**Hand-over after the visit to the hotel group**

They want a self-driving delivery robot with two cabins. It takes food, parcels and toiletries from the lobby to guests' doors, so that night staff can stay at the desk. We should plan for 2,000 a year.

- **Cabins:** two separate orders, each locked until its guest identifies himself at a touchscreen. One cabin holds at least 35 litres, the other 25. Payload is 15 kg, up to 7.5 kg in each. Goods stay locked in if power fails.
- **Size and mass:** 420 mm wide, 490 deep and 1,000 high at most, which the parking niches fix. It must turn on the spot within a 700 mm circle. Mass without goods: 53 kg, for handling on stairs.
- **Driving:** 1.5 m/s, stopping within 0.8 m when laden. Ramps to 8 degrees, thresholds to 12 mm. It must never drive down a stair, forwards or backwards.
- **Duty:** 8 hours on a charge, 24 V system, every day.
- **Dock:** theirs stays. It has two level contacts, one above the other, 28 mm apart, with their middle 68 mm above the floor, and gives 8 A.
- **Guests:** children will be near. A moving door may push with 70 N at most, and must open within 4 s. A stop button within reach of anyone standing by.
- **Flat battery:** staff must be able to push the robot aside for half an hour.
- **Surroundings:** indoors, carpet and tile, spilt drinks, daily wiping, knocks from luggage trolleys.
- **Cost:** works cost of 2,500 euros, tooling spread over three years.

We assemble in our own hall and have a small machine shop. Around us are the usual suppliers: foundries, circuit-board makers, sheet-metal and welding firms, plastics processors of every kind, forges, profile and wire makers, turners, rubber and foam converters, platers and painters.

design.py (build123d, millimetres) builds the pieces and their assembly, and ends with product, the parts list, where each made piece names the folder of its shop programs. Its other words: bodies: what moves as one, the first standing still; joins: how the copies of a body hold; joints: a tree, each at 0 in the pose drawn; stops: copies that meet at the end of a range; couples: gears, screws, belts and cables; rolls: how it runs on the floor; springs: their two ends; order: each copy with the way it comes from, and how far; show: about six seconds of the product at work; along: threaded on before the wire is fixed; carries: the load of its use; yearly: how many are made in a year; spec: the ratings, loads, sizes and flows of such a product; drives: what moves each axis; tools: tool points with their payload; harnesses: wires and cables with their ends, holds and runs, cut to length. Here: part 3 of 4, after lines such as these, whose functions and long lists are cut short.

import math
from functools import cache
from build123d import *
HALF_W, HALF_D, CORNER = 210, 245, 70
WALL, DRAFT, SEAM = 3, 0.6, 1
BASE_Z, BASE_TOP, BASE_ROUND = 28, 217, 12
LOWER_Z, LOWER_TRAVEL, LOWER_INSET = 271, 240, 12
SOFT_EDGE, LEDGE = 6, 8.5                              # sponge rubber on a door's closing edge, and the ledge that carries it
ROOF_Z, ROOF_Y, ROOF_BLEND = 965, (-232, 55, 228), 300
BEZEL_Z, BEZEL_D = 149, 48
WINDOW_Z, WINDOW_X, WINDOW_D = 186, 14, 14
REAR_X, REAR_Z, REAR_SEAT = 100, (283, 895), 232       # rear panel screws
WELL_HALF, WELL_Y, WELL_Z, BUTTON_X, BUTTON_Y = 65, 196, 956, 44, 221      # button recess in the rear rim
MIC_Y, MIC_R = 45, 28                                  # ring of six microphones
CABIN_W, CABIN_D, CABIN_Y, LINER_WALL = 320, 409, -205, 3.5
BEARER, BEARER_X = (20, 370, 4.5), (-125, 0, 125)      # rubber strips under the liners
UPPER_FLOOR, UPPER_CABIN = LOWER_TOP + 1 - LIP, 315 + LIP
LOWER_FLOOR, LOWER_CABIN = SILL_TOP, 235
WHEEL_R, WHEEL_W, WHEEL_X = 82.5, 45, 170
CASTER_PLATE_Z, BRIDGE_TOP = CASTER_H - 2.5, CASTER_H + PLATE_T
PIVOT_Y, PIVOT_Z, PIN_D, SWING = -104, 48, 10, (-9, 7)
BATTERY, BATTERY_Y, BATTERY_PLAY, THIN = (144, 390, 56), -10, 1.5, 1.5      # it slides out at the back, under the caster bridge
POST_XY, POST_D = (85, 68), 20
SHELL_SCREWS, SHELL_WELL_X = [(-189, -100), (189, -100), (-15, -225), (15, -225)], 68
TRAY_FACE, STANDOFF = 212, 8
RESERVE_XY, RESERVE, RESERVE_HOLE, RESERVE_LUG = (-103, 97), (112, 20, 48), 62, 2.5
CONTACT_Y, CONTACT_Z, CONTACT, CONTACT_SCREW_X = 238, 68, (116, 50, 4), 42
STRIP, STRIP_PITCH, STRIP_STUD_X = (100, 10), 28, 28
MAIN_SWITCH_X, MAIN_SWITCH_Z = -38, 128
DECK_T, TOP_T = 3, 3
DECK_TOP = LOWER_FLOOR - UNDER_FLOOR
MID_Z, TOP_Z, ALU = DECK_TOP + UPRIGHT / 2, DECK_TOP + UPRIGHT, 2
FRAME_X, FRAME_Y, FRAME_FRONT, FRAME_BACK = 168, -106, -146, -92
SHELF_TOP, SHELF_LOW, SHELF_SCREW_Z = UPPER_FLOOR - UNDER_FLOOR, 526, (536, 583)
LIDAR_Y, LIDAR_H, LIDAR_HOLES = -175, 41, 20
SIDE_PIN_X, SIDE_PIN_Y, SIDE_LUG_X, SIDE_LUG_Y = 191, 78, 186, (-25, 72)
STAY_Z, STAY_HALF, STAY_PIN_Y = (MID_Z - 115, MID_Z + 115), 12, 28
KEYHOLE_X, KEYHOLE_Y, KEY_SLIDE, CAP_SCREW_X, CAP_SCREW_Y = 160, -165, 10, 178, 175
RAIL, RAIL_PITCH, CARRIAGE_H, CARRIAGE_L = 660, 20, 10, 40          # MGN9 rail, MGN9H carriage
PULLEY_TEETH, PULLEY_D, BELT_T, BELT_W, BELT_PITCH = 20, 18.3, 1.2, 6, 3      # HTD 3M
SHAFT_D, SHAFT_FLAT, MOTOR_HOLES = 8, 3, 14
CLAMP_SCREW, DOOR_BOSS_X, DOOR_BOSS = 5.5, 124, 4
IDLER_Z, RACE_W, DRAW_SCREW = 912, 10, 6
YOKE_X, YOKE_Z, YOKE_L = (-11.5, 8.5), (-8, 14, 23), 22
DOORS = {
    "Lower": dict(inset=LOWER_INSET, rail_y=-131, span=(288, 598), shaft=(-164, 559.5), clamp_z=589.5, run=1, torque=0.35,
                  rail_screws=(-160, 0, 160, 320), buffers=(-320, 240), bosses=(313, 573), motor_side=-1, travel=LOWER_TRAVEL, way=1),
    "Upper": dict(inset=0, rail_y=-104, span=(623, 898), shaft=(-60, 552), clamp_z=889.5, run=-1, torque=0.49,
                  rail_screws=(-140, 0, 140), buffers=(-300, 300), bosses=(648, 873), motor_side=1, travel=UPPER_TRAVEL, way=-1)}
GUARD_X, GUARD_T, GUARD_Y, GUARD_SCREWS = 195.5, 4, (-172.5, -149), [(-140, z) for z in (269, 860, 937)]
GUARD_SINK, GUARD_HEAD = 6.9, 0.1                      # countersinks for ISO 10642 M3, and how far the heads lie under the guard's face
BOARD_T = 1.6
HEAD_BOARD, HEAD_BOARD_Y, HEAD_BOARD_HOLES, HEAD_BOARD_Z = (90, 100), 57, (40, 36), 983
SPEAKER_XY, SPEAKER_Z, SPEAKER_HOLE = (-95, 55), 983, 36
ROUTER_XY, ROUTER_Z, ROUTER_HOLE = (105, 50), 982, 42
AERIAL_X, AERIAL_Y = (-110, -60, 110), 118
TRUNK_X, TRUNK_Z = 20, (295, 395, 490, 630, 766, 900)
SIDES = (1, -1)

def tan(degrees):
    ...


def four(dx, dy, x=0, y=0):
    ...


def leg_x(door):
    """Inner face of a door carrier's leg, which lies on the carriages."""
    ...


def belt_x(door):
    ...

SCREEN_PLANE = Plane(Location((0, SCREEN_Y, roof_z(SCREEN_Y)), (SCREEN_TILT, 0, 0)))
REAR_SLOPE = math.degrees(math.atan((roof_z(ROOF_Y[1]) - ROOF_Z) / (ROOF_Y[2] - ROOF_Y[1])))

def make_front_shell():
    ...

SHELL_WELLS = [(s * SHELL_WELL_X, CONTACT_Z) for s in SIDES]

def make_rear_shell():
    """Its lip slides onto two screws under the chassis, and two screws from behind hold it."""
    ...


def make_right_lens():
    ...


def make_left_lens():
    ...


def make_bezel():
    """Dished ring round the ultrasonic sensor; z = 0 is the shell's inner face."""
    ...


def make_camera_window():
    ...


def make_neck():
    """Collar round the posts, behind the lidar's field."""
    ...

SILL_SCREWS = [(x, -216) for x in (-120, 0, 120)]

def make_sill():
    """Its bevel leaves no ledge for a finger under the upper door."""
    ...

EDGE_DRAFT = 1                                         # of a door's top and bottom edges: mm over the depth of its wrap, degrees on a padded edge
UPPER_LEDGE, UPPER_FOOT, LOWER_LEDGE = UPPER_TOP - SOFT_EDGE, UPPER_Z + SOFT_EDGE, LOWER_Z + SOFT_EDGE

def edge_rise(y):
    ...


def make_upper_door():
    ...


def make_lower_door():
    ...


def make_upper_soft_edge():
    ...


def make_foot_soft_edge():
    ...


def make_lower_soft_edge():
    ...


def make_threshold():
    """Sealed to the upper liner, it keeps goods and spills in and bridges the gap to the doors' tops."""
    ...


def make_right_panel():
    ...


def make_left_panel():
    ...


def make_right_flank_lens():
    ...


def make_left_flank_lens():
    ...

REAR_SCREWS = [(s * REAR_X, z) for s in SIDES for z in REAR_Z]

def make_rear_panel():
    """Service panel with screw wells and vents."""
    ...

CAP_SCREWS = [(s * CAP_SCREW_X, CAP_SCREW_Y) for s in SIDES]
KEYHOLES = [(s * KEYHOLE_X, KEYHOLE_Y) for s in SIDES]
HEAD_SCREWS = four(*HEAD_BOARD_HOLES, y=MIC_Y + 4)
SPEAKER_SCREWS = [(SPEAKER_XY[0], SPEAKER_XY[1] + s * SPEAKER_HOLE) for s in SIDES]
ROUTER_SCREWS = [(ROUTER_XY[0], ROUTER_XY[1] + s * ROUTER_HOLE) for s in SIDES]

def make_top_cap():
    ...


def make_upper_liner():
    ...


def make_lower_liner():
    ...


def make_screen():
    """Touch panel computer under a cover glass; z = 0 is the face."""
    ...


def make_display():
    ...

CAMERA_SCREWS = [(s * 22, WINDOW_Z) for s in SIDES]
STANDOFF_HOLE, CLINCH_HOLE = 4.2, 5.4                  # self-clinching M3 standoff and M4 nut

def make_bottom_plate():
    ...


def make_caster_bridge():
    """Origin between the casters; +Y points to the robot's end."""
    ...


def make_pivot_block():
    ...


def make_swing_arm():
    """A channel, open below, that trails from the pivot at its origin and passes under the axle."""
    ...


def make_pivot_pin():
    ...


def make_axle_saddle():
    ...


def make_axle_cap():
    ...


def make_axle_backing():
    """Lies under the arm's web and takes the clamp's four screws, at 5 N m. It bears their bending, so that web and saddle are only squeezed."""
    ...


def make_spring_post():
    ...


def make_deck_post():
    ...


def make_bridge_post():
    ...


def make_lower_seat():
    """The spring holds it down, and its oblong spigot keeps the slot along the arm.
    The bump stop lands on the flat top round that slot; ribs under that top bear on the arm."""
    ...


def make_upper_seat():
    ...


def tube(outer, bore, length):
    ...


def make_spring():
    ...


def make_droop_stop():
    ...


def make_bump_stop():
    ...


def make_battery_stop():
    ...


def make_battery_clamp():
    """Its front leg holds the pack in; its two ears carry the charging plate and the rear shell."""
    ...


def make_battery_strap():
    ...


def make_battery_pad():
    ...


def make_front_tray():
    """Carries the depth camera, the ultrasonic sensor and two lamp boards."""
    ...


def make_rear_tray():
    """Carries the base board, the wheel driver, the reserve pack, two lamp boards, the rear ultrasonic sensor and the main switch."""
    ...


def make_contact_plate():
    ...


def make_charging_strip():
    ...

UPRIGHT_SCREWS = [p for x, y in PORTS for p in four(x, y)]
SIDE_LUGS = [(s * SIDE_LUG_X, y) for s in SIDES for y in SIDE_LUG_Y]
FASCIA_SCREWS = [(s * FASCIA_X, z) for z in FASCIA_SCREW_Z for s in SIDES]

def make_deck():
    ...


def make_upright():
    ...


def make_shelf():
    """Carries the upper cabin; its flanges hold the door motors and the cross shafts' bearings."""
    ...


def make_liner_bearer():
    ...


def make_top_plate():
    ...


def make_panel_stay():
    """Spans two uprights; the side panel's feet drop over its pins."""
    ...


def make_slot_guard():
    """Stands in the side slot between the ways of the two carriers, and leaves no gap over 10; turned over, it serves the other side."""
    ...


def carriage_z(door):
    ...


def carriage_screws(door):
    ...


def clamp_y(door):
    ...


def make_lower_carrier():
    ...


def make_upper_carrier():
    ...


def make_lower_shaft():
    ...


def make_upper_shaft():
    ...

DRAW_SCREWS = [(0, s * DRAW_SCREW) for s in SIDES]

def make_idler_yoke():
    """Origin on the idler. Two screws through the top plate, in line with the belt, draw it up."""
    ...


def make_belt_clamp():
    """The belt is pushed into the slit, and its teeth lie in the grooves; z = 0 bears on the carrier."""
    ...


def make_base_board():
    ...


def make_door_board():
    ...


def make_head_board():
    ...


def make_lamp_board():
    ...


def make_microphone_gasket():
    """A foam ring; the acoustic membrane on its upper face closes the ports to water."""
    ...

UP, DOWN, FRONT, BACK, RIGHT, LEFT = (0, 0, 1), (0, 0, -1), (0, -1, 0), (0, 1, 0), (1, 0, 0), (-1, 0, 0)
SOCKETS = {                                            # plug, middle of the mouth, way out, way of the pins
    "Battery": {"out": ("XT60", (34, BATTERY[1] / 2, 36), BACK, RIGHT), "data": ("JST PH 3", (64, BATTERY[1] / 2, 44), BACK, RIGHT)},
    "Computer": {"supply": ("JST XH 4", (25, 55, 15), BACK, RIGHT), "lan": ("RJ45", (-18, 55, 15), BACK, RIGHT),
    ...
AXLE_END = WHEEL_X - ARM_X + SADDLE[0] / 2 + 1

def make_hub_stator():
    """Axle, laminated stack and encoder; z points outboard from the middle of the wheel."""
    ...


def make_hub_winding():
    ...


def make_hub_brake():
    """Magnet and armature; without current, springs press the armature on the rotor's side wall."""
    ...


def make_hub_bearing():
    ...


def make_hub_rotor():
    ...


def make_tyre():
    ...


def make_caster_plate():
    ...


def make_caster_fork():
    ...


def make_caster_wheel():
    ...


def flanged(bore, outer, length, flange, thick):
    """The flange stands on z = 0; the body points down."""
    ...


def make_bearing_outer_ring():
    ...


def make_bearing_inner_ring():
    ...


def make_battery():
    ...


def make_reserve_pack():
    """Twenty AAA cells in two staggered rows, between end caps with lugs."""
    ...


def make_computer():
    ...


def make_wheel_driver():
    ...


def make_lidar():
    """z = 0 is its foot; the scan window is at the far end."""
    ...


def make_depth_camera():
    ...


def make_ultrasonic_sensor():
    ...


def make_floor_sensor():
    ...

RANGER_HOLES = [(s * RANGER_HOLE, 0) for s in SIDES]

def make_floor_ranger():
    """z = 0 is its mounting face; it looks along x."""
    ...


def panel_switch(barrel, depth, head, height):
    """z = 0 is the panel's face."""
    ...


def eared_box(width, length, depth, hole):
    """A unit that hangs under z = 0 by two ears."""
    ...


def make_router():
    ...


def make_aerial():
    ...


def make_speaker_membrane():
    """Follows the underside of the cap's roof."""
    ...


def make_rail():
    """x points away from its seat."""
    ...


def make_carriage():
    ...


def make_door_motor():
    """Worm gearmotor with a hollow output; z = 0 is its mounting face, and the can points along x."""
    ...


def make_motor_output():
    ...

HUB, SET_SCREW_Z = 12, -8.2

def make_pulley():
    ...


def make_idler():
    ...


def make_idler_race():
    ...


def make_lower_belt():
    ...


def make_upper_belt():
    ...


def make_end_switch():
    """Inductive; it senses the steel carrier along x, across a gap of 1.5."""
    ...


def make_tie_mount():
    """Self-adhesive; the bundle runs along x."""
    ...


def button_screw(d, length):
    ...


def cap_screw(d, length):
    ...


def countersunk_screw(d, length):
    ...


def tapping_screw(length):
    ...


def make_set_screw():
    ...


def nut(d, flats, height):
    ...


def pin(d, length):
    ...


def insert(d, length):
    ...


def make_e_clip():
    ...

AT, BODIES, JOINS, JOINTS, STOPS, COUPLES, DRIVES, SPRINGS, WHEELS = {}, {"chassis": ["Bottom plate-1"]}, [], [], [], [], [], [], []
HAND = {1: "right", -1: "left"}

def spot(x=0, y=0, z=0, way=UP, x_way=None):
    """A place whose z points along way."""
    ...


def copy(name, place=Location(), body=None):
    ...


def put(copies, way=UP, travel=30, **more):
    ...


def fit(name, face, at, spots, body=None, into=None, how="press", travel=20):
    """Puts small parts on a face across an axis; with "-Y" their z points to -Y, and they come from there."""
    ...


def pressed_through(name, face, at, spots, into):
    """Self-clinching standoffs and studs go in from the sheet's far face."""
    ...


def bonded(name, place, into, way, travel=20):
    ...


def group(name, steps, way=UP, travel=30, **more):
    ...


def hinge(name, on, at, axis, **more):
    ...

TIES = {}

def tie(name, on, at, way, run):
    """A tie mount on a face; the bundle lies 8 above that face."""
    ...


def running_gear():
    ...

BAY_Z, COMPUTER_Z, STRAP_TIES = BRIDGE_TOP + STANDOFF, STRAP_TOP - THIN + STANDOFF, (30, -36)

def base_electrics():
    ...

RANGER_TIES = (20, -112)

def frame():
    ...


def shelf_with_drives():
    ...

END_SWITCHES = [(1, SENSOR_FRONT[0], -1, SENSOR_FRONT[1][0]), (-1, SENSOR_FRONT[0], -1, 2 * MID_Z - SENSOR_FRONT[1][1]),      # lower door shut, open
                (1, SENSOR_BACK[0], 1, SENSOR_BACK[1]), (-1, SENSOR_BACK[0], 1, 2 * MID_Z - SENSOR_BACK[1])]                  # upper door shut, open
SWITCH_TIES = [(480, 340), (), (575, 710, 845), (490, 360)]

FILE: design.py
def guides():
    steps = []
    for k, (s, x, way, z) in enumerate(END_SWITCHES, 1):
        y = FRAME_BACK if way > 0 else FRAME_FRONT
        steps += [put(copy("End switch", spot(s * x, y, z, (0, way, 0), (s, 0, 0))), (0, way, 0)), fit("Screw M3x12", "+Y" if way > 0 else "-Y", y + 8 * way, [(s * x, z)])]
        upright = f"Upright-{SIDES.index(s) + 1}"
        steps += [tie(f"switch {k} at {h}", upright, (s * (174.6 if way < 0 else 176), y, h), (0, way, 0), UP if z > MID_Z else DOWN) for h in SWITCH_TIES[k - 1]]
        if way < 0:
            steps.append(tie(HAND[s] + " upright", upright, (s * FRAME_X, -104, 516), (-s, 0, 0), FRONT))
    for name, door in DOORS.items():
        body, shaft, (y, z), seat_x = name.lower() + " door", name.lower() + " shaft", door["shaft"], leg_x(door) - CARRIAGE_H
        JOINTS.append({"name": body, "type": "slide", "on": "chassis", "moves": body, "at": (seat_x, door["rail_y"], sum(door["span"]) / 2),
                       "axis": (0, 0, door["way"]), "range": [0, door["travel"]]})
        for s, out, inward in zip(SIDES, ("+X", "-X"), ("-X", "+X")):
            way = (s, 0, 0)
            carriages = [copy("Carriage", spot(s * seat_x, door["rail_y"], h, UP, way), body) for h in carriage_z(door)]
            buffers = fit("Buffer", out, s * (seat_x + 6.5), ends := [(door["rail_y"], MID_Z + h) for h in door["buffers"]])
            idler_at = (s * belt_x(door), y, IDLER_Z)
            idler = hinge(f"{name.lower()} {HAND[s]} idler", "chassis", idler_at, RIGHT)
            wheel, loop = copy("Idler", spot(*idler_at, way), idler), copy(name + " belt", spot(s * belt_x(door), y, z))
            clamp = copy("Belt clamp", spot(s * leg_x(door), clamp_y(door), door["clamp_z"], (-s, 0, 0), (0, -door["run"], 0)), body)
            pulley = copy("Pulley", spot(s * belt_x(door), y, z, way, (0, s, 0)), shaft)
            spacer = [put(copy("Shaft spacer", spot(s * (belt_x(door) - HUB), y, z, (-s, 0, 0)), shaft), way, 40)] if name == "Upper" else []
            draw = [(idler_at[0], y + v) for u, v in DRAW_SCREWS]
            steps += [put([copy("Rail", spot(s * seat_x, door["rail_y"], MID_Z, UP, way)), *carriages], way),
                      fit("Cap screw M3x8", out, s * (seat_x + 3), [(door["rail_y"], MID_Z + h) for h in door["rail_screws"]]),
                      buffers, fit("Screw M3x16", out, s * (seat_x + 11.5), ends), *spacer,
                      # On the bench the endless belt is slipped over both loose wheels; only then the yoke goes over the idler, and the axle through both.
                      *group(idler, [put([copy("Idler race", spot(*idler_at, way)), wheel], way), put(pulley, way), put(loop, in_place="wound"),
                                     put(copy("Idler yoke", spot(*idler_at, UP, way))),
                                     fit("Screw M5x20", out, s * (belt_x(door) + YOKE_X[1]), [idler_at[1:]], travel=30)], way, 50),
                      fit("Set screw", "+Z", z + SHAFT_FLAT + 6, [(s * (belt_x(door) + SET_SCREW_Z), y)], shaft),
                      put(fit("Nut M4", "-Z", TOP_Z, draw)["put"], way), fit("Screw M4x20", "+Z", TOP_Z + TOP_T, draw, travel=30),      # the nuts lock the tension
                      put(clamp, way)]
            COUPLES.append({"follows": idler, "drive": shaft, "between": [wheel, pulley], "belt": loop})
            if s == door["motor_side"]:                # both belts run with the door and both sides have buffers; one side is listed
                COUPLES.append({"follows": body, "drive": shaft, "ratio": PULLEY_TEETH * BELT_PITCH / 360, "between": [clamp, pulley], "belt": loop})
                for at, k in ((0, 0), (door["travel"], 1)):
                    STOPS.append({"joint": body, "at": at, "between": [carriages[::door["way"]][k], buffers["put"][::door["way"]][k]]})
        DRIVES.append({"joint": shaft, "by": door["motor"], "rated": door["torque"], "peak": door["torque"], "speed": 720, "brake": True})
    return steps


def trunk_ties():
    """A row up the cabins' backs, which lean by their draft."""
    return [tie(f"trunk {z}", liner, (TRUNK_X, CABIN_Y + CABIN_D + LINER_WALL + (z - floor) * tan(DRAFT), z), (0, 1, -tan(DRAFT)), (0, tan(DRAFT), 1))
            for liner, floor, heights in (("Lower liner-1", LOWER_FLOOR, TRUNK_Z[:3]), ("Upper liner-1", UPPER_FLOOR, TRUNK_Z[3:])) for z in heights]


def frame_top():
    plate, steps = copy("Top plate"), []
    for s, inward in zip(SIDES, ("-X", "+X")):
        for z in STAY_Z:
            stay = copy("Panel stay", spot(z=z, x_way=(s, 0, 0)))
            steps += [*group(stay, [put(stay), pressed_through("Panel pin", "+Z", z - STAY_HALF, [(s * SIDE_PIN_X, k * STAY_PIN_Y) for k in SIDES], stay)], (-s, 0, 0), 50),
                      fit("Screw M4x6", inward, s * (FRAME_X - THIN), [(k * FRAME_Y, z) for k in SIDES])]
    return [*steps, *group("top plate", [put(plate), fit("Clinch nut", "-Z", TOP_Z, SIDE_LUGS, into=plate), fit("Clinch nut", "-Y", REAR_SEAT - TOP_T, REAR_SCREWS[1::2], into=plate)], UP, 80),
            fit("Screw M5x12", "+Z", TOP_Z + TOP_T, UPRIGHT_SCREWS)]


def cabins():
    return [*[bonded("Liner bearer", spot(x, 0, z), on, UP, 10) for on, z in (("Deck-1", DECK_TOP), ("Shelf-1", SHELF_TOP)) for x in BEARER_X],
            put(copy("Lower liner", spot(0, CABIN_Y, LOWER_FLOOR)), FRONT, 450),
            *group("upper cabin", [put(copy("Upper liner", spot(0, CABIN_Y, UPPER_FLOOR))), bonded("Threshold", Location(), "Upper liner-1", FRONT)], FRONT, 450),
            fit("Screw M4x8", "-Y", CABIN_Y, FASCIA_SCREWS), *trunk_ties(), put(copy("Sill"), FRONT, 80), fit("Screw M4x8", "+Z", DECK_TOP + WALL, SILL_SCREWS)]


def under(ledge):
    return Location((0, 0, ledge + edge_rise(0)), (EDGE_DRAFT, 0, 0)) * Pos(0, 0, -SOFT_EDGE)


SOFT_EDGES = {"Lower": [("Lower soft edge", under(LOWER_LEDGE), DOWN)],
              "Upper": [("Upper soft edge", Location((0, 0, UPPER_LEDGE - edge_rise(0)), (-EDGE_DRAFT, 0, 0)), UP), ("Foot soft edge", under(UPPER_FOOT), DOWN)]}


def doors():
    steps = []
    for name, door in DOORS.items():
        body, y = name.lower() + " door", door["inset"] + WALL + DOOR_BOSS - HALF_D
        panel, bosses = copy(name + " door", body=body), [(s * DOOR_BOSS_X, z) for s in SIDES for z in door["bosses"]]
        edges = [(copy(edge, place, body), way) for edge, place, way in SOFT_EDGES[name]]
        JOINS.extend([soft, panel, "glue"] for soft, way in edges)
        steps += group(body, [put(panel), *[put(soft, way) for soft, way in edges], fit("Insert M3", "+Y", y, bosses, body, panel),
                              put([copy(name + " carrier", Location((0, 0, sum(door["span"]) / 2), (0, turn, 0)), body) for turn in (0, 180)], BACK, 80),
                              fit("Screw M3x6", "+Y", y + THIN, bosses, body)], FRONT, 200)
        for s, face in zip(SIDES, ("+X", "-X")):
            x = s * (leg_x(door) + THIN)
            steps += [fit("Screw M3x4", face, x, carriage_screws(door), body),
                      fit("Tapping screw", face, x, [(clamp_y(door) + k * CLAMP_SCREW, door["clamp_z"]) for k in SIDES], body)]
            if name == "Lower":
                steps += [fit("Guard spacer", face, s * (leg_x(door) - CARRIAGE_H), GUARD_SCREWS),
                          put(copy("Slot guard", spot(s * GUARD_X, 0, (1 - s) * MID_Z, (0, 0, s), (s, 0, 0))), (s, 0, 0)),
                          fit("Screw M3x25", face, s * (GUARD_X + GUARD_T - GUARD_HEAD), GUARD_SCREWS, travel=35)]
    return steps


AERIAL_Z = ROOF_Z + (ROOF_Y[2] - AERIAL_Y) * tan(REAR_SLOPE) - WALL


def covers():
    steps = []
    for s in SIDES:
        hand = HAND[s].capitalize()
        steps += group(HAND[s] + " panel", [put(copy(hand + " panel")), bonded(hand + " flank lens", Location(), hand + " panel-1", (-s, 0, 0), 40)],
                       path=[[0, 0, 7], [s * 50, 0, 0]])
    cap, screen = copy("Top cap"), copy("Screen", SCREEN_PLANE.location)
    JOINS.extend([[screen, cap, "glue"], ["Display-1", screen, "glue"]])      # gasket tape; optical bond
    buttons = [(k * BUTTON_X, BUTTON_Y) for k in (-1, 0, 1)]
    steps += [fit("Screw M4x8", "+Z", TOP_Z + TOP_T + WALL, SIDE_LUGS),
              *group("cap", [put(cap), fit("Insert M4", "-Z", TOP_Z + TOP_T, CAP_SCREWS + KEYHOLES, into=cap), fit("Screw M4x8", "-Z", TOP_Z, KEYHOLES),      # set to slide in the keyholes
                             put([screen, copy("Display", SCREEN_PLANE.location)], UP, 50),
                             fit("Stop button", "+Z", WELL_Z, buttons[1:2], travel=40), fit("Push button", "+Z", WELL_Z, buttons[::2], travel=40),
                             fit("Nut M16", "-Z", WELL_Z - WALL, buttons),
                             *[bonded("Aerial", Location((x, AERIAL_Y, AERIAL_Z), (-REAR_SLOPE, 0, 0)), cap, DOWN) for x in AERIAL_X],
                             bonded("Speaker membrane", Location(), cap, DOWN),
                             put(copy("Speaker", spot(*SPEAKER_XY, SPEAKER_Z)), DOWN, 80), fit("Tapping screw", "-Z", SPEAKER_Z - 2, SPEAKER_SCREWS),
                             put(copy("Router", spot(*ROUTER_XY, ROUTER_Z)), DOWN, 80), fit("Tapping screw", "-Z", ROUTER_Z - 2, ROUTER_SCREWS),
                             bonded("Microphone gasket", spot(0, MIC_Y, HEAD_BOARD_Z), cap, DOWN, 80),
                             put(copy("Head board", spot(0, HEAD_BOARD_Y, HEAD_BOARD_Z, DOWN, (-1, 0, 0))), DOWN, 80),
                             fit("Tapping screw", "-Z", HEAD_BOARD_Z - BOARD_T, HEAD_SCREWS)], path=[[0, KEY_SLIDE, 0], [0, 0, 60]]),
              put(fit("Screw M4x8", "-Z", TOP_Z, CAP_SCREWS)["put"], path=[[0, 0, -50], [0, 60, 0]]),
              put(copy("Rear panel"), BACK, 90), fit("Screw M4x8", "+Y", REAR_SEAT + WALL, REAR_SCREWS)]
    for name, end in (("Front shell", -1), ("Rear shell", 1)):
        place, inside = Rot(0, 0, 90 + 90 * end), (0, -end, 0)
        shell = copy(name, place)
        parts = [put(shell), bonded("Right lens", place, shell, inside, 60), bonded("Left lens", place, shell, inside, 60)]
        if end < 0:
            parts += [bonded("Bezel", spot(0, WALL - HALF_D, BEZEL_Z, FRONT), shell, inside),
                      *[bonded("Camera window", spot(s * WINDOW_X, WALL - HALF_D, WINDOW_Z, FRONT), shell, inside) for s in SIDES]]
        steps += [*group(name.lower(), parts, (0, end, 0), 260),
                  fit("Screw M4x8", "-Z", BASE_Z, SHELL_SCREWS + [(x, -y) for x, y in SHELL_SCREWS[:2]]) if end < 0 else      # the rear two are set to slide
                  fit("Screw M4x8", "+Y", CONTACT_Y + WALL, SHELL_WELLS)]
    return steps


ORDER = running_gear() + base_electrics() + frame() + shelf_with_drives() + frame_top() + guides() + cabins() + doors() + covers()

# ---- Wiring
# BAT    25.6 V pack, behind its own 20 A fuse: 19 A at most, on AWG12. Its protection reports charge and temperature by CAN.
# VBAT   BAT behind 20 A. The charging strips feed it with 8 A through a 12 A fuse and an ideal diode, also while the robot is off.
# VMOT   VBAT behind the 30 A stop relay, 15 A: wheel driver, and from it both hub motors with their Hall sensors and encoders.
#        It is precharged through the stop button, clamped and measured: the robot does not start with a welded relay, and the brakes close when it fails.
# VDOOR  VMOT behind 2 A: door board, its two bridges for the door motors, and the four end switches.
# VBRAKE VBAT behind 1 A: the coils of both spring brakes, 0.3 A each. The release button lifts them for pushing, while it is held.
# VRES   24 V reserve pack behind its own 1 A fuse, topped up at the dock. The release button alone switches it onto VBRAKE, so the robot
#        can be pushed for an hour with the main pack flat, tripped or out, a fuse blown or the main switch off.
# VLOG   VBAT behind 3 A, the main switch and the power button's latch, on at a stop: both 12 V converters, and the stop button.
# STOP_B VLOG behind the stop button's two closed contacts; it is the relay coil's only supply. When it falls, a moving door backs off and
#        the wheel driver brakes on its stop ramp, which is set to 1.8 m/s2 for every stop: 0.83 s and 625 mm from full speed. A timer
#        beside the controller closes the spring brakes after 1.0 s and opens the relay after 1.3 s; the controller can only do so sooner.
# +12V   base board, 2 A: computer (which feeds lidar and camera with 5 V), lamps, two ultrasonic sensors, four floor sensors, two floor rangers.
# +12V   head board, 1.2 A: screen (which drives the speaker) and router.
# +3V3   on each board, under 0.1 A: controllers, door encoders and microphones.
LAMP, CAN, BRAKE = ["+12V", "LAMP"], ["CANH", "CANL"], ["VBRAKE", "BRAKE"]
SENSORS = {"J8": ("SONAR_F", "EDGE_FR", "EDGE_FL"), "J9": ("SONAR_R", "EDGE_RR", "EDGE_RL"), "J10": ("RANGE_R", "RANGE_L")}
PINS = {"Base board": {"J1": ["GND", "BAT"], "J2": ["GND", "CHARGE"], "J3": ["GND", "VMOT"], "J4": [*CAN, "GND", "STOP_B"], "J5": ["+12V", "GND", *CAN],
                       "J6": ["VDOOR", "GND", *CAN, "STOP_B"], "J7": ["VLOG", "GND", "STOP_B", "KEY_POWER", "KEY_RELEASE"],
                       **{j: [*LAMP, *LAMP, *[net for signal in signals for net in ("+12V", "GND", signal)]] for j, signals in SENSORS.items()},
                       "J11": ["VMAIN", "VSTBY"], "J12": BRAKE, "J13": BRAKE, "J14": [*CAN, "GND"], "J15": ["VRES", "GND"]},
        "Door board": {"J1": ["VDOOR", "GND", *CAN, "STOP_B"],
                       **{j: [d + "_M1", d + "_M2", "+3V3", "GND", d + "_A", d + "_B"] for j, d in (("J2", "LOWER"), ("J3", "UPPER"))},
                       **{j: ["VDOOR", "GND", "LOWER_" + end, "VDOOR", "GND", "UPPER_" + end] for j, end in (("J4", "SHUT"), ("J5", "OPEN"))}},
        "Head board": {"J1": ["VLOG", "GND", "STOP_B", "KEY_POWER", "KEY_RELEASE"], "J2": ["KEY_POWER", "GND", "VLOG", "STOP_B", "KEY_RELEASE", "GND"],
                       "J3": ["+12V", "GND", "PDM_CLK", "GND", "PDM0", "PDM1", "PDM2"], "J4": ["+12V", "GND"]},
        "Lamp board": {"J1": LAMP}}


def plug(unit, name="out", k=1, **more):
    """The end of a harness in a bought unit's socket."""
    by, at, out, row = SOCKETS[unit][name]
    mouth = Plane(AT[unit][k - 1] * Plane(at, x_dir=row, z_dir=out).location)
    return {"on": f"{unit}-{k}", "by": by, "at": tuple(mouth.origin), "out": tuple(mouth.z_dir), "row": tuple(mouth.x_dir), **more}


def header(board, ref="J1", k=1, **more):
    return {"board": f"{board} board-{k}", "ref": ref, **more}


def terminal(on, by, at, out, **more):
    return {"on": on, "by": by, "at": at, "out": out, **more}


def wires(nets, start, end, gauge, first=1):
    """Pin for pin, beginning at pin first of the start's plug."""
    colour = lambda net, k: "black" if net == "GND" else "red" if net[0] in "+V" or net == "BAT" else ("white", "blue", "yellow", "green", "orange", "grey", "brown")[k]
    return [[net, f"{start}.{first + k}", f"{end}.{k + 1}", f"{gauge} {colour(net, k)}", amps] for k, (net, amps) in enumerate(nets)]


def loaded(nets, amps):
    """The first two nets carry the load; the others are signals."""
    return [(net, amps if k < 2 else 0.05) for k, net in enumerate(nets)]


def covered(cover, *via):
    return {"via": list(via), "cover": cover}

def harness(name, after, ends, runs, holds=None, **conductors):
    stops = {stop for run in runs for stop in (run["via"] if isinstance(run, dict) else run) if isinstance(stop, str)}
    return {"name": name, "after": after, "ends": ends, "holds": {**{n: TIES[n] for n in TIES if n in stops}, **(holds or {})}, "runs": runs, **conductors}


def lead(name, after, a, b, way, nets, gauge, cover="sleeve"):
    return harness(name, after, {"a": a, "b": b}, [covered(cover, "a", *way, "b")], wires=wires(nets, "a", "b", gauge))


def patch(name, after, a, b, way, kind, d, holds=None, **more):
    return harness(name, after, {"a": a, "b": b}, [["a", *way, "b"]], holds, cables=[{"kind": kind, "d": d, "from": "a", "to": "b", **more}])


def lamps_and_sensors(ref, lamps, sensors):
    """The wires from one socket of the base board to two lamp boards and its sensors."""
    nets, found = PINS["Base board"][ref], []
    for end in lamps + sensors:
        first = len(found)
        found += wires(loaded(nets[first:first + (2 if end in lamps else 3)], 0.06), "board", end, "AWG24", first + 1)
    return found


def base_harnesses():
    base, step = PINS["Base board"], "Deck post-4"
    ring = lambda s: terminal(f"Stud-{3 - s}", "ring M3", (-STRIP_STUD_X, CONTACT_Y - 2.4, CONTACT_Z + s * STRIP_PITCH / 2), RIGHT, row=FRONT)
    switch = terminal("Main switch-1", "solder", (MAIN_SWITCH_X, CONTACT_Y + THIN - 23.5, MAIN_SWITCH_Z), RIGHT, row=UP, pitch=9)
    corner = ["right lamp", "left lamp"], ["sonar", "right edge", "left edge"]

    def corner_ends(ref, k):
        return {"board": header("Base", ref, keyed="label"), "sonar": plug("Ultrasonic sensor", k=k),
                **{hand + " lamp": header("Lamp", k=n) for n, hand in enumerate(HAND.values(), 2 * k - 1)},
                **{hand + " edge": plug("Floor sensor", k=n) for n, hand in enumerate(HAND.values(), 2 * k - 1)}}

    found = [
        harness("Battery", step, {"pack": plug("Battery"), "board": header("Base", keyed="female, where the others are male")},
                [["pack", 135, (34, 218, 100), (35, 216, 150), "board"]], wires=wires(loaded(base["J1"], 19), "pack", "board", "AWG12 silicone")),
        lead("Battery data", step, plug("Battery", "data"), header("Base", "J14"), [80, (58, 213, 100)], loaded(base["J14"], 0.05), "AWG26", "twisted"),
        harness("Charge", "@charging contacts", {"board": header("Base", "J2", after=step), "plus": ring(1), "minus": ring(-1)},
                [["plus", 100, (42, 226, 52), "clamp"], ["minus", 95, (42, 226, 48), "clamp"], ["clamp", 150, (53, 220, 112), (58, 208, 155), "board"]],
                wires=[["CHARGE", "plus.1", "board.2", "AWG16 silicone red", 8], ["GND", "minus.1", "board.1", "AWG16 silicone black", 8]]),
        harness("Driver supply", step, {"board": header("Base", "J3", keyed="label"), "driver": plug("Wheel driver", "supply", keyed="label")},
                [["board", 130, (-5, 158, 180), "driver"]], wires=wires(loaded(base["J3"], 15), "board", "driver", "AWG12 silicone")),
        lead("Reserve", step, terminal("Reserve pack-1", "lead", (RESERVE_XY[0] + RESERVE[0] / 2, RESERVE_XY[1], BRIDGE_TOP + RESERVE[2] - 4), RIGHT), header("Base", "J15"),
             [108, (0, 100, 158)], loaded(base["J15"], 0.6), "AWG22", "twisted"),
        lead("Driver CAN", step, header("Base", "J4"), plug("Wheel driver", "can"), [115, (0, 140, 155)], loaded(base["J4"], 0.05), "AWG24", "twisted"),
        lead("Main switch", step, switch, header("Base", "J11"), [62, "bay", 145, (15, 160, 140), (65, 165, 155)], loaded(base["J11"], 2), "AWG20"),
        lead("Computer", step, header("Base", "J5"), plug("Computer", "supply"), [60], loaded(base["J5"], 1.6), "AWG22", "twisted"),
        patch("Camera", step, plug("Computer", "usb"), plug("Depth camera"), [145], "USB cable", 4, amps=0.4),
        harness("Nose", step, corner_ends("J8", 1),
                [covered("braid", "board", 165, (105, 86, 150), (66, 80, 135), *rungs("strap", STRAP_TIES), 135, "tray", 130, (48, -198, 180), "right nose"), covered("sleeve", "tray", 105, (15, -150, 135), "sonar"),
                 ["right nose", 55, (55, -226, 135), "right lamp"], covered("sleeve", "right nose", 78, "right edge"),
                 covered("sleeve", "right nose", 90, "left nose", 92, "left edge"), ["left nose", 65, "left lamp"]],
                wires=lamps_and_sensors("J8", *corner)),
        harness("Tail", step, corner_ends("J9", 2),
                [covered("sleeve", "board", 125, (115, 203, 175), "fork"), ["fork", 55, (52, 230, 165), "right lamp"], ["fork", 115, (10, 185, 175), "sonar"],
                 covered("sleeve", "fork", 100, (58, 233, 150), "right edge"),
                 covered("sleeve", "fork", 100, (35, 232, 145), "tail", 118, (MAIN_SWITCH_X, 222, 111), "left edge"), ["tail", 85, "left lamp"]],
                {"fork": {"at": (66, 228, 184), "along": LEFT}}, wires=lamps_and_sensors("J9", *corner)),
        harness("Flanks", "@deck", {"board": header("Base", "J10"), "right": header("Lamp", k=5), "left": header("Lamp", k=6),
                                    "right ranger": plug("Floor ranger"), "left ranger": plug("Floor ranger", k=2)},
                [covered("sleeve", "board", 115, "fork", 75, "right deck", 80, "right"), covered("sleeve", "fork", 100, "mid deck", 128, "left deck", 80, "left"),
                 *[covered("sleeve", hand + " deck", 90, *rungs(hand + " ranger", RANGER_TIES), 75, hand + " ranger") for hand in HAND.values()]],
                {"fork": {"at": (75, 102, 220), "along": UP}}, wires=lamps_and_sensors("J10", ["right", "left"], ["right ranger", "left ranger"])),
        lead("Lidar", "@deck", plug("Lidar"), plug("Computer", "lidar"), [55, "lidar way", 165, (12, -75, 225), (20, -78, 145)], loaded(["+5V", "GND", "TX", "RX"], 0.4), "AWG26")]
    for k, s in enumerate(SIDES, 1):
        hand = HAND[s]
        fork, reach, brake = ((-25, 100, 190), 150, 130) if s > 0 else ((-80, 105, 195), 90, 180)
        found.append(harness(hand.capitalize() + " hub motor", step,
                             {"motor": terminal(f"Hub stator-{k}", "lead", (s * (WHEEL_X - AXLE_END), 0, WHEEL_R), (-s, 0, 0), row=BACK, pitch=0.6),
                              "phases": plug("Wheel driver", hand + " phases"), "sensors": plug("Wheel driver", hand + " sensors"), "brake": header("Base", f"J{11 + k}", keyed="label")},
                             [covered("sleeve", "motor", 142, (s * 78, 4, 110), (s * 82, 46, 145), "post", reach, (s * 72, 55, 205), "fork"),
                              ["fork", 64, "phases"], ["fork", 80, "sensors"], ["fork", brake, "brake"]],
                             {"post": {"tie": f"Deck post-{2 * k}", "at": (s * POST_XY[0], POST_XY[1] - POST_D / 2 - 4, 175), "along": UP},
                              "fork": {"at": fork, "along": (-1, 1, 0)}},
                             wires=wires([(net, 14) for net in ("PHASE_U", "PHASE_V", "PHASE_W")], "motor", "phases", "AWG16 silicone")
                             + wires(loaded(["+5V", "GND", "HALL_U", "HALL_V", "HALL_W", "ENC_A", "ENC_B"], 0.05), "motor", "sensors", "AWG28 silicone", 4)
                             + wires(loaded(BRAKE, 0.3), "motor", "brake", "AWG28 silicone", 11)))
    return found


def rungs(row, heights):
    """From tie to tie along a row, with a little slack."""
    return [f"{row} {heights[0]}", *[item for a, b in zip(heights, heights[1:]) for item in (abs(b - a) + 1, f"{row} {b}")]]


def cabin_harnesses():
    door, base = PINS["Door board"], PINS["Base board"]
    found = [lead(name + " door motor", "Upper shaft-1", header("Door", ref), plug("Door motor", k=k), [first, name + " motor way", 85], loaded(door[ref], 1), "AWG22")
             for k, (name, ref, first) in enumerate((("Lower", "J2", 90), ("Upper", "J3", 65)), 1)]
    for k, (s, ref) in enumerate(zip(SIDES, ("J4", "J5")), 1):
        hand, ends, ways = HAND[s], {"board": header("Door", ref)}, {}
        for name, n in (("lower", k), ("upper", k + 2)):
            mouth = Plane(AT["End switch"][n - 1] * spot(4, 4, 4, BACK))
            ends[name] = terminal(f"End switch-{n}", "lead", tuple(mouth.origin), tuple(mouth.z_dir))
            ties = SWITCH_TIES[n - 1]
            ways[name] = [*rungs(f"switch {n} at", ties), round(abs(mouth.origin.Z - ties[-1])) + (2 if n < 3 else 4), name] if ties else [(s * 170, -158, 500), name]
        found.append(harness(hand.capitalize() + " end switches", "Belt clamp-4", ends,
                             [["board", 145, (s * 110, 55, 575), hand + " flange", 115, (s * 167, 35, 517), hand + " side", 100, (s * 170, -55, 517), hand + " upright",
                               98, (s * 165, -152, 515), *ways["lower"]], [hand + " side", 112, (s * 176, -74, 532), *ways["upper"]]],
                             cables=[{"kind": "3x0.14 cable", "d": 2.9, "from": "board", "to": name,
                                      "cores": [[door[ref][first + m], str(first + m + 1), str(m + 1), colour, 0.02] for m, colour in enumerate(("brown", "blue", "black"))]}
                                     for name, first in (("lower", 0), ("upper", 3))]))
    climb = rungs("trunk", TRUNK_Z)
    return found + [
        harness("Trunk", "Sill-1", {"doors": header("Base", "J6"), "head": header("Base", "J7"), "door board": header("Door"), "head board": header("Head"),
                                    "computer": plug("Computer", "lan"), "router": plug("Router", "computer")},
                [["doors", 80, "fork"], ["head", 80, "fork"], covered("spiral", "fork", 145, (28, 212, 250), *climb, 190, (20, 208, 943), (20, 160, 946), "head board"),
                 covered("twisted", climb[4], 140, "shelf", 110, "door board"), ["computer", 180, (-10, 116, 150), "rear deck", 100, (12, 208, 254), climb[0]], [climb[-1], 200, (26, 212, 942), (38, 178, 948), (85, 145, 962), "router"]],
                {"fork": {"at": (92, 185, 195), "along": UP}}, cables=[{"kind": "Cat6", "d": 3.8, "from": "computer", "to": "router"}],
                wires=wires(loaded(base["J6"], 1.5), "doors", "door board", "AWG24") + wires(zip(base["J7"], (0.8, 1.4, 0.05, 0.05, 0.6)), "head", "head board", "AWG22"))]


def cap_harnesses():
    head, step = PINS["Head board"], "Head board-1"
    buttons = {"power": ("Push button-1", -BUTTON_X), "stop": ("Stop button-1", 0), "release": ("Push button-2", BUTTON_X)}
    # The link that puts the stop button's two contacts in series is not drawn
    found = [harness("Buttons", step, {"board": header("Head", "J2"), **{name: terminal(on, "solder", (x, BUTTON_Y, WELL_Z - 21), FRONT, row=RIGHT, pitch=6) for name, (on, x) in buttons.items()}},
                     [covered("sleeve", "board", 90, "fork"), *[["fork", length, name] for length, name in zip((75, 65, 95), buttons)]], {"fork": {"at": (-15, 160, 940), "along": BACK}},
                     wires=[w for k, name in enumerate(buttons) for w in wires(loaded(head["J2"][2 * k:2 * k + 2], 0.6 if name == "release" else 0.05), "board", name, "AWG24", 2 * k + 1)]),
             lead("Screen", step, header("Head", "J3"), plug("Screen", "supply"), [70], loaded(head["J3"], 0.9), "AWG24", "twisted"),
             lead("Router", step, header("Head", "J4"), plug("Router", "supply"), [50], loaded(head["J4"], 0.35), "AWG24", "twisted"),
             lead("Speaker", step, terminal("Speaker-1", "lead", (SPEAKER_XY[0], SPEAKER_XY[1] - 30, SPEAKER_Z - 11), FRONT), plug("Screen", "speaker"), [85],
                  loaded(["SPEAKER_P", "SPEAKER_N"], 0.6), "AWG26", "twisted"),
             patch("Screen network", step, plug("Router", "screen"), plug("Screen", "lan"), [115, (128, -70, 963)], "Cat6", 3.8)]
    for k, x in enumerate(AERIAL_X, 1):
        tape = {"tape": {"by": "tape", "on": "Top cap-1", "at": tuple((AT["Aerial"][k - 1] * Pos(-x, 15 - 10 * k, -0.8)).position), "along": RIGHT}} if x < 0 else {}
        found.append(patch(f"Aerial {k}", step, terminal(f"Aerial-{k}", "lead", tuple((AT["Aerial"][k - 1] * Pos(14, 0, -1.4)).position), RIGHT),
                           plug("Router", f"aerial {k}", exit=LEFT if x < 0 else RIGHT), [-x - 12, "tape", 105] if tape else [60], "coax", 1.13, tape))
    return found


HARNESSES = base_harnesses() + cabin_harnesses() + cap_harnesses()

if __name__ == "__main__":
    assembly = Compound(children=[
        *[place * make_front_shell() for place in AT["Front shell"]],  # Front shell
        *[place * make_rear_shell() for place in AT["Rear shell"]],  # Rear shell
        *[place * make_right_lens() for place in AT["Right lens"]],  # Right lens
        *[place * make_left_lens() for place in AT["Left lens"]],  # Left lens
        *[place * make_bezel() for place in AT["Bezel"]],  # Bezel
        *[place * make_camera_window() for place in AT["Camera window"]],  # Camera window
        *[place * make_neck() for place in AT["Neck"]],  # Neck
        *[place * make_sill() for place in AT["Sill"]],  # Sill
        *[place * make_upper_door() for place in AT["Upper door"]],  # Upper door
        *[place * make_lower_door() for place in AT["Lower door"]],  # Lower door
        *[place * make_upper_soft_edge() for place in AT["Upper soft edge"]],  # Upper soft edge
        *[place * make_lower_soft_edge() for place in AT["Lower soft edge"]],  # Lower soft edge
        *[place * make_foot_soft_edge() for place in AT["Foot soft edge"]],  # Foot soft edge
        *[place * make_right_panel() for place in AT["Right panel"]],  # Right panel
        *[place * make_left_panel() for place in AT["Left panel"]],  # Left panel
        *[place * make_right_flank_lens() for place in AT["Right flank lens"]],  # Right flank lens
        *[place * make_left_flank_lens() for place in AT["Left flank lens"]],  # Left flank lens
        *[place * make_rear_panel() for place in AT["Rear panel"]],  # Rear panel
        *[place * make_top_cap() for place in AT["Top cap"]],  # Top cap
        *[place * make_upper_liner() for place in AT["Upper liner"]],  # Upper liner
        *[place * make_lower_liner() for place in AT["Lower liner"]],  # Lower liner
        *[place * make_threshold() for place in AT["Threshold"]],  # Threshold
        *[place * make_bottom_plate() for place in AT["Bottom plate"]],  # Bottom plate
        *[place * make_caster_bridge() for place in AT["Caster bridge"]],  # Caster bridge
        *[place * make_bridge_post() for place in AT["Bridge post"]],  # Bridge post
        *[place * make_pivot_block() for place in AT["Pivot block"]],  # Pivot block
        *[place * make_swing_arm() for place in AT["Swing arm"]],  # Swing arm
        *[place * make_pivot_pin() for place in AT["Pivot pin"]],  # Pivot pin
        *[place * make_axle_saddle() for place in AT["Axle saddle"]],  # Axle saddle
        *[place * make_axle_cap() for place in AT["Axle cap"]],  # Axle cap
        *[place * make_axle_backing() for place in AT["Axle backing"]],  # Axle backing
        *[place * make_spring_post() for place in AT["Spring post"]],  # Spring post
        *[place * make_deck_post() for place in AT["Deck post"]],  # Deck post
        *[place * make_lower_seat() for place in AT["Lower seat"]],  # Lower seat
        *[place * make_upper_seat() for place in AT["Upper seat"]],  # Upper seat
        *[place * make_spring() for place in AT["Spring"]],  # Spring
        *[place * make_droop_stop() for place in AT["Droop stop"]],  # Droop stop
        *[place * make_bump_stop() for place in AT["Bump stop"]],  # Bump stop
        *[place * make_battery_stop() for place in AT["Battery stop"]],  # Battery stop
        *[place * make_battery_clamp() for place in AT["Battery clamp"]],  # Battery clamp
        *[place * make_battery_strap() for place in AT["Battery strap"]],  # Battery strap
        *[place * make_battery_pad() for place in AT["Battery pad"]],  # Battery pad
        *[place * make_front_tray() for place in AT["Front tray"]],  # Front tray
        *[place * make_rear_tray() for place in AT["Rear tray"]],  # Rear tray
        *[place * make_contact_plate() for place in AT["Contact plate"]],  # Contact plate
        *[place * make_charging_strip() for place in AT["Charging strip"]],  # Charging strip
        *[place * make_deck() for place in AT["Deck"]],  # Deck
        *[place * make_upright() for place in AT["Upright"]],  # Upright
        *[place * make_shelf() for place in AT["Shelf"]],  # Shelf
        *[place * make_top_plate() for place in AT["Top plate"]],  # Top plate
        *[place * make_panel_stay() for place in AT["Panel stay"]],  # Panel stay
        *[place * make_slot_guard() for place in AT["Slot guard"]],  # Slot guard
        *[place * make_liner_bearer() for place in AT["Liner bearer"]],  # Liner bearer
        *[place * make_lower_carrier() for place in AT["Lower carrier"]],  # Lower carrier
        *[place * make_upper_carrier() for place in AT["Upper carrier"]],  # Upper carrier
        *[place * make_lower_shaft() for place in AT["Lower shaft"]],  # Lower shaft
        *[place * make_upper_shaft() for place in AT["Upper shaft"]],  # Upper shaft
        *[place * make_idler_yoke() for place in AT["Idler yoke"]],  # Idler yoke
        *[place * make_belt_clamp() for place in AT["Belt clamp"]],  # Belt clamp
        *[place * make_base_board() for place in AT["Base board"]],  # Base board
        *[place * make_door_board() for place in AT["Door board"]],  # Door board
        *[place * make_head_board() for place in AT["Head board"]],  # Head board
        *[place * make_lamp_board() for place in AT["Lamp board"]],  # Lamp board
        *[place * make_microphone_gasket() for place in AT["Microphone gasket"]],  # Microphone gasket
        *[place * make_hub_stator() for place in AT["Hub stator"]],  # Hub stator
        *[place * make_hub_winding() for place in AT["Hub winding"]],  # Hub winding
        *[place * make_hub_brake() for place in AT["Hub brake"]],  # Hub brake
        *[place * make_hub_bearing() for place in AT["Hub bearing"]],  # Hub bearing
        *[place * make_hub_rotor() for place in AT["Hub rotor"]],  # Hub rotor
        *[place * make_tyre() for place in AT["Tyre"]],  # Tyre
        *[place * make_caster_plate() for place in AT["Caster plate"]],  # Caster plate
        *[place * make_caster_fork() for place in AT["Caster fork"]],  # Caster fork
        *[place * make_caster_wheel() for place in AT["Caster wheel"]],  # Caster wheel
        *[place * flanged(PIN_D, PIN_D + 2.04, 9, 18, 1) for place in AT["Pivot bush"]],  # Pivot bush
        *[place * make_battery() for place in AT["Battery"]],  # Battery
        *[place * make_computer() for place in AT["Computer"]],  # Computer
        *[place * make_reserve_pack() for place in AT["Reserve pack"]],  # Reserve pack
        *[place * make_wheel_driver() for place in AT["Wheel driver"]],  # Wheel driver
        *[place * make_lidar() for place in AT["Lidar"]],  # Lidar
        *[place * make_depth_camera() for place in AT["Depth camera"]],  # Depth camera
        *[place * make_ultrasonic_sensor() for place in AT["Ultrasonic sensor"]],  # Ultrasonic sensor
        *[place * make_floor_sensor() for place in AT["Floor sensor"]],  # Floor sensor
        *[place * make_floor_ranger() for place in AT["Floor ranger"]],  # Floor ranger
        *[place * panel_switch(20, 22, 17, 5) for place in AT["Main switch"]],  # Main switch
        *[place * panel_switch(16, 20, 29, 16) for place in AT["Stop button"]],  # Stop button
        *[place * panel_switch(16, 20, 13, 4) for place in AT["Push button"]],  # Push button
        *[place * make_screen() for place in AT["Screen"]],  # Screen
        *[place * make_display() for place in AT["Display"]],  # Display
        *[place * eared_box(30, 60, 16, SPEAKER_HOLE) for place in AT["Speaker"]],  # Speaker
        *[place * make_speaker_membrane() for place in AT["Speaker membrane"]],  # Speaker membrane
        *[place * make_router() for place in AT["Router"]],  # Router
        *[place * make_aerial() for place in AT["Aerial"]],  # Aerial
        *[place * make_rail() for place in AT["Rail"]],  # Rail
        *[place * make_carriage() for place in AT["Carriage"]],  # Carriage
        *[place * make_door_motor() for place in AT["Door motor"]],  # Door motor
        *[place * make_motor_output() for place in AT["Motor output"]],  # Motor output
        *[place * make_bearing_outer_ring() for place in AT["Bearing outer ring"]],  # Bearing outer ring
        *[place * make_bearing_inner_ring() for place in AT["Bearing inner ring"]],  # Bearing inner ring
        *[place * make_pulley() for place in AT["Pulley"]],  # Pulley
        *[place * make_idler() for place in AT["Idler"]],  # Idler
        *[place * make_idler_race() for place in AT["Idler race"]],  # Idler race
        *[place * make_lower_belt() for place in AT["Lower belt"]],  # Lower belt
        *[place * make_upper_belt() for place in AT["Upper belt"]],  # Upper belt
        *[place * tube(10.5, 8.2, LOWER_INSET) for place in AT["Shaft spacer"]],  # Shaft spacer
        *[place * tube(8, 3.2, 16) for place in AT["Guard spacer"]],  # Guard spacer
        *[place * tube(10, 3.2, 5) for place in AT["Buffer"]],  # Buffer
        *[place * make_end_switch() for place in AT["End switch"]],  # End switch
        *[place * make_tie_mount() for place in AT["Tie mount"]],  # Tie mount
        *[place * nut(16, 19, 3) for place in AT["Nut M16"]],  # Nut M16
        *[place * nut(18, 24, 4) for place in AT["Nut M18"]],  # Nut M18
        *[place * nut(20, 24, 3) for place in AT["Nut M20"]],  # Nut M20
        *[place * button_screw(3, 4) for place in AT["Screw M3x4"]],  # Screw M3x4
        *[place * button_screw(3, 6) for place in AT["Screw M3x6"]],  # Screw M3x6
        *[place * button_screw(3, 8) for place in AT["Screw M3x8"]],  # Screw M3x8
        *[place * button_screw(3, 12) for place in AT["Screw M3x12"]],  # Screw M3x12
        *[place * button_screw(3, 16) for place in AT["Screw M3x16"]],  # Screw M3x16
        *[place * countersunk_screw(3, 25) for place in AT["Screw M3x25"]],  # Screw M3x25
        *[place * button_screw(4, 6) for place in AT["Screw M4x6"]],  # Screw M4x6
        *[place * button_screw(4, 8) for place in AT["Screw M4x8"]],  # Screw M4x8
        *[place * button_screw(4, 20) for place in AT["Screw M4x20"]],  # Screw M4x20
        *[place * button_screw(5, 8) for place in AT["Screw M5x8"]],  # Screw M5x8
        *[place * button_screw(5, 12) for place in AT["Screw M5x12"]],  # Screw M5x12
        *[place * button_screw(5, 20) for place in AT["Screw M5x20"]],  # Screw M5x20
        *[place * button_screw(6, 16) for place in AT["Screw M6x16"]],  # Screw M6x16
        *[place * button_screw(8, 16) for place in AT["Screw M8x16"]],  # Screw M8x16
        *[place * cap_screw(3, 8) for place in AT["Cap screw M3x8"]],  # Cap screw M3x8
        *[place * cap_screw(5, 30) for place in AT["Cap screw M5x30"]],  # Cap screw M5x30
        *[place * cap_screw(5, 40) for place in AT["Cap screw M5x40"]],  # Cap screw M5x40
        *[place * tapping_screw(9.5) for place in AT["Tapping screw"]],  # Tapping screw
        *[place * make_set_screw() for place in AT["Set screw"]],  # Set screw
        *[place * nut(3, 5.5, 2.4) for place in AT["Nut M3"]],  # Nut M3
        *[place * nut(4, 7, 3.2) for place in AT["Nut M4"]],  # Nut M4
        *[place * flanged(4, CLINCH_HOLE, 2.9, 7.9, 2) for place in AT["Clinch nut"]],  # Clinch nut
        *[place * tube(STANDOFF_HOLE, 3, STANDOFF) for place in AT["Standoff"]],  # Standoff
        *[place * pin(3, 12) for place in AT["Stud"]],  # Stud
        *[place * pin(4, 12) for place in AT["Panel pin"]],  # Panel pin
        *[place * insert(3, 4) for place in AT["Insert M3"]],  # Insert M3
        *[place * insert(4, 6) for place in AT["Insert M4"]],  # Insert M4
        *[place * make_e_clip() for place in AT["E-clip"]],  # E-clip
    ])

WHITE, DARK, OPAL, BLACK, ZINC = "#f2efe8 plastic", "#1c1c20 plastic", "#eaf6ff plastic", "black paint", "zinc steel"
HUB_MOTOR = "brushless hub motor 6.5 inch 24 V 160 W with Hall sensors, 1400-line encoder and spring brake 6 N m"
GEARMOTOR = "DC gear motor 24 V 20 W, self-locking worm 30:1, hollow output, Hall feedback"
CASTER, GUIDE, IDLER = "swivel castor 75 mm with plate", "linear guide MGN9H, rail 660", "idler pulley HTD 3M, 20 teeth, with ball bearings"
TOUCH_PANEL = "touch panel computer 10.1 inch 12 V 10 W"


def unit(name, finish, grams, **more):
    return {"bought": name, "finish": finish, "grams": grams, **more}


def thread(d, male, start, end):
    return {"male": male, "d": d, "pitch": {3: 0.5, 4: 0.7}.get(d, 1), "from": start, "to": end}


def tapped(d, spots, start, end):
    return [thread(d, False, (*p, start), (*p, end)) for p in spots]


def fine(d, male, start, end):
    return [thread(d, male, (0, 0, start), (0, 0, end))]


def shaft_turn(travel):
    return 360 * travel / (PULLEY_TEETH * BELT_PITCH)


product = {
    "name": "Hotel delivery robot",
    "yearly": 2000,
    "pieces": {
        "Front shell": {"folder": "front_shell", "material": "PC-ABS", "finish": WHITE},
        "Rear shell": {"folder": "rear_shell", "material": "PC-ABS", "finish": WHITE},
        "Right lens": {"folder": "right_lens", "material": "PC", "finish": OPAL},
        "Left lens": {"folder": "left_lens", "material": "PC", "finish": OPAL},
        "Bezel": {"folder": "bezel", "material": "ABS", "finish": "#b5483a plastic"},
        "Camera window": {"folder": "camera_window", "material": "PC", "finish": "#2a2422 plastic"},
        "Neck": {"folder": "neck", "material": "ABS", "finish": WHITE},
        "Sill": {"folder": "sill", "material": "ABS", "finish": WHITE},
        "Upper door": {"folder": "upper_door", "material": "PC-ABS", "finish": DARK},
        "Lower door": {"folder": "lower_door", "material": "PC-ABS", "finish": DARK},
        "Upper soft edge": {"folder": "upper_soft_edge", "material": "foam", "finish": "black rubber"},
        "Lower soft edge": {"folder": "lower_soft_edge", "material": "foam", "finish": "black rubber"},
        "Foot soft edge": {"folder": "foot_soft_edge", "material": "foam", "finish": "black rubber"},
        "Right panel": {"folder": "right_panel", "material": "ABS", "finish": WHITE},
        "Left panel": {"folder": "left_panel", "material": "ABS", "finish": WHITE},
        "Right flank lens": {"folder": "right_flank_lens", "material": "PC", "finish": OPAL},
        "Left flank lens": {"folder": "left_flank_lens", "material": "PC", "finish": OPAL},
        "Rear panel": {"folder": "rear_panel", "material": "ABS", "finish": WHITE},
        "Top cap": {"folder": "top_cap", "material": "PC-ABS", "finish": WHITE},
        "Upper liner": {"folder": "upper_liner", "material": "ABS", "finish": "light grey plastic"},
        "Lower liner": {"folder": "lower_liner", "material": "ABS", "finish": "light grey plastic"},
        "Threshold": {"folder": "threshold", "material": "ABS", "finish": "light grey plastic"},
        "Bottom plate": {"folder": "bottom_plate", "material": "aluminium 6061-T6", "finish": BLACK},
        "Caster bridge": {"folder": "caster_bridge", "material": "aluminium 6061-T6", "finish": BLACK},
        "Bridge post": {"folder": "bridge_post", "material": "aluminium 6061-T6", "finish": "aluminium"},
        "Pivot block": {"folder": "pivot_block", "material": "aluminium 6061-T6", "finish": "aluminium"},
        "Swing arm": {"folder": "swing_arm", "material": "mild steel S235", "finish": ZINC},
        "Pivot pin": {"folder": "pivot_pin", "material": "stainless steel 303", "finish": "stainless steel"},
        "Axle saddle": {"folder": "axle_saddle", "material": "aluminium 6061-T6", "finish": "aluminium"},
        "Axle cap": {"folder": "axle_cap", "material": "aluminium 6061-T6", "finish": "aluminium"},
        "Axle backing": {"folder": "axle_backing", "material": "structural steel S355", "finish": ZINC},
        "Spring post": {"folder": "spring_post", "material": "free-cutting steel 11SMnPb30", "finish": ZINC},
        "Deck post": {"folder": "deck_post", "material": "aluminium 6061-T6", "finish": "aluminium"},
        "Lower seat": {"folder": "lower_seat", "material": "acetal (POM)", "finish": "black plastic"},
        "Upper seat": {"folder": "upper_seat", "material": "aluminium 6061-T6", "finish": "aluminium"},
        "Spring": {"folder": "spring", "material": "spring steel", "finish": "blackened steel"},
        "Droop stop": {"folder": "droop_stop", "material": "rubber NR", "finish": "black rubber"},
        "Bump stop": {"folder": "bump_stop", "material": "rubber NR", "finish": "black rubber"},
        "Battery stop": {"folder": "battery_stop", "material": "galvanised steel DX51D", "finish": ZINC},
        "Battery clamp": {"folder": "battery_clamp", "material": "galvanised steel DX51D", "finish": ZINC},
        "Battery strap": {"folder": "battery_strap", "material": "galvanised steel DX51D", "finish": ZINC},
        "Battery pad": {"folder": "battery_pad", "material": "foam", "finish": "black rubber"},
        "Front tray": {"folder": "front_tray", "material": "galvanised steel DX51D", "finish": ZINC},
        "Rear tray": {"folder": "rear_tray", "material": "aluminium 5052-H32", "finish": "aluminium"},
        "Contact plate": {"folder": "contact_plate", "material": "PC-ABS V0", "finish": "black plastic"},
        "Charging strip": {"folder": "charging_strip", "material": "brass C260", "finish": "nickel"},
        "Deck": {"folder": "deck", "material": "structural steel S355", "finish": "white paint"},
        "Upright": {"folder": "upright", "material": "aluminium 6063-T6", "finish": "aluminium"},
        "Shelf": {"folder": "shelf", "material": "aluminium 5052-H32", "finish": "aluminium"},
        "Top plate": {"folder": "top_plate", "material": "aluminium 5052-H32", "finish": "aluminium"},
        "Panel stay": {"folder": "panel_stay", "material": "galvanised steel DX51D", "finish": ZINC},
        "Slot guard": {"folder": "slot_guard", "material": "mild steel S235", "finish": BLACK},
        "Liner bearer": {"folder": "liner_bearer", "material": "rubber EPDM", "finish": "black rubber"},
        "Lower carrier": {"folder": "lower_carrier", "material": "mild steel S235", "finish": BLACK},
        "Upper carrier": {"folder": "upper_carrier", "material": "mild steel S235", "finish": BLACK},
        "Lower shaft": {"folder": "lower_shaft", "material": "stainless steel 303", "finish": "stainless steel"},
        "Upper shaft": {"folder": "upper_shaft", "material": "stainless steel 303", "finish": "stainless steel"},
        "Idler yoke": {"folder": "idler_yoke", "material": "aluminium 6063-T6", "finish": "aluminium"},
        "Belt clamp": {"folder": "belt_clamp", "material": "PA6-GF30", "finish": "black plastic"},
        "Base board": {"folder": "base_board", "material": "FR4", "finish": "green plastic"},
        "Door board": {"folder": "door_board", "material": "FR4", "finish": "green plastic"},
        "Head board": {"folder": "head_board", "material": "FR4", "finish": "green plastic"},
        "Lamp board": {"folder": "lamp_board", "material": "FR4", "finish": "white plastic"},
        "Microphone gasket": {"folder": "microphone_gasket", "material": "foam", "finish": "black rubber"},
        "Hub stator": unit(HUB_MOTOR, "steel", 1300),
        "Hub winding": unit(HUB_MOTOR, "copper", 400),
        "Hub brake": unit(HUB_MOTOR, "steel", 330),
        "Hub bearing": unit(HUB_MOTOR, "steel", 40),
        "Hub rotor": unit(HUB_MOTOR, "aluminium", 1400),
        "Tyre": unit(HUB_MOTOR, "black rubber", 320, material="TPU"),
        "Caster plate": unit(CASTER, ZINC, 130),
        "Caster fork": unit(CASTER, ZINC, 120),
        "Caster wheel": unit(CASTER, "dark grey plastic", 110),
        "Pivot bush": unit("flanged bronze bush 10 x 12 x 9", "bronze", 4),
        "Battery": unit("LiFePO4 battery pack 25.6 V 20 Ah with BMS protection, thermistor, 20 A fuse and CAN", "#27508f plastic", 5000),
        "Reserve pack": unit("NiMH battery pack 24 V 0.7 Ah with fixing lugs and 1 A resettable fuse", "#2f7a45 plastic", 270),
        "Computer": unit("fanless navigation computer 12 V 15 W with CAN", "dark grey paint", 450),
        "Wheel driver": unit("two-channel CAN servo driver 24 V with stop input and stop ramp, 15 A rated and 30 A peak a channel", BLACK, 400),
        "Lidar": unit("2D lidar 5 V 2 W, 25 m", "black plastic", 110, threads=tapped(3, four(LIDAR_HOLES, LIDAR_HOLES), 0, 7)),
        "Depth camera": unit("stereo depth camera, USB 5 V 2 W", "black plastic", 60, threads=tapped(3, [(x, 0) for x, z in CAMERA_SCREWS], 0, 6)),
        "Ultrasonic sensor": unit("ultrasonic sensor M18, NPN 12 V", "#4a2a22 plastic", 25, threads=fine(18, True, 0, -14)),
        "Floor sensor": unit("infrared floor-edge sensor, 5 mm spot, NPN 12 V", "black plastic", 6),
        "Floor ranger": unit("time-of-flight distance sensor, range 2 m, NPN 12 V", "black plastic", 10, threads=tapped(3, RANGER_HOLES, 0, 7)),
        "Main switch": unit("round main switch 20 mm, 30 V DC 10 A", "black plastic", 15, threads=fine(20, True, 0, -22)),
        "Stop button": unit("latching emergency stop button 16 mm, 2 NC, 30 V 1 A", "red plastic", 15, threads=fine(16, True, 0, -20)),
        "Push button": unit("push button 16 mm, 1 NO, 30 V 1 A", "stainless steel", 12, threads=fine(16, True, 0, -20)),
        "Screen": unit(TOUCH_PANEL, WHITE, 620, material="glass"),
        "Display": unit(TOUCH_PANEL, "#a9d6f5 plastic", 80),
        "Speaker": unit("boxed speaker 8 ohm 3 W", "black plastic", 30),
        "Speaker membrane": unit("self-adhesive watertight acoustic membrane 22 x 46", "white plastic", 0.2),
        "Router": unit("Wi-Fi and 4G router 12 V 4 W", BLACK, 110),
        "Aerial": unit("self-adhesive aerial with U.FL lead", "black plastic", 1),
        "Rail": unit(GUIDE, "steel", 250),
        "Carriage": unit(GUIDE, "steel", 26, threads=[thread(3, False, (CARRIAGE_H, *p), (CARRIAGE_H - 3, *p)) for p in four(7.5, 8)]),
        "Door motor": unit(GEARMOTOR, ZINC, 330, threads=tapped(3, four(MOTOR_HOLES, MOTOR_HOLES), 0, 6)),
        "Motor output": unit(GEARMOTOR, "steel", 40),
        "Bearing outer ring": unit("flanged ball bearing F688ZZ", "steel", 3),
        "Bearing inner ring": unit("flanged ball bearing F688ZZ", "steel", 1.5),
        "Pulley": unit("timing pulley HTD 3M, 20 teeth, bore 8", "aluminium", 10, threads=[thread(3, False, (0, 9, SET_SCREW_Z), (0, SHAFT_D / 2, SET_SCREW_Z))]),
        "Idler": unit(IDLER, "aluminium", 6),
        "Idler race": unit(IDLER, "steel", 3),
        "Lower belt": unit("timing belt HTD 765-3M-6", "black rubber", 12, material="rubber"),
        "Upper belt": unit("timing belt HTD 780-3M-6", "black rubber", 12, material="rubber"),
        "Shaft spacer": unit("spacer sleeve 8.2 x 10.5 x 12", "aluminium", 1),
        "Guard spacer": unit("spacer sleeve 3.2 x 8 x 16", ZINC, 5),
        "Buffer": unit("rubber buffer 10 x 5 with steel sleeve", "black rubber", 1, material="rubber"),
        "End switch": unit("inductive proximity sensor 8 x 8 x 19.5, range 2.5 mm, NPN 24 V", "black plastic", 5),
        "Tie mount": unit("self-adhesive cable tie mount 13 x 13", "white plastic", 0.5, material="ABS"),
        "Nut M16": unit("panel nut M16 x 1", ZINC, 3, threads=fine(16, False, 0, 3)),
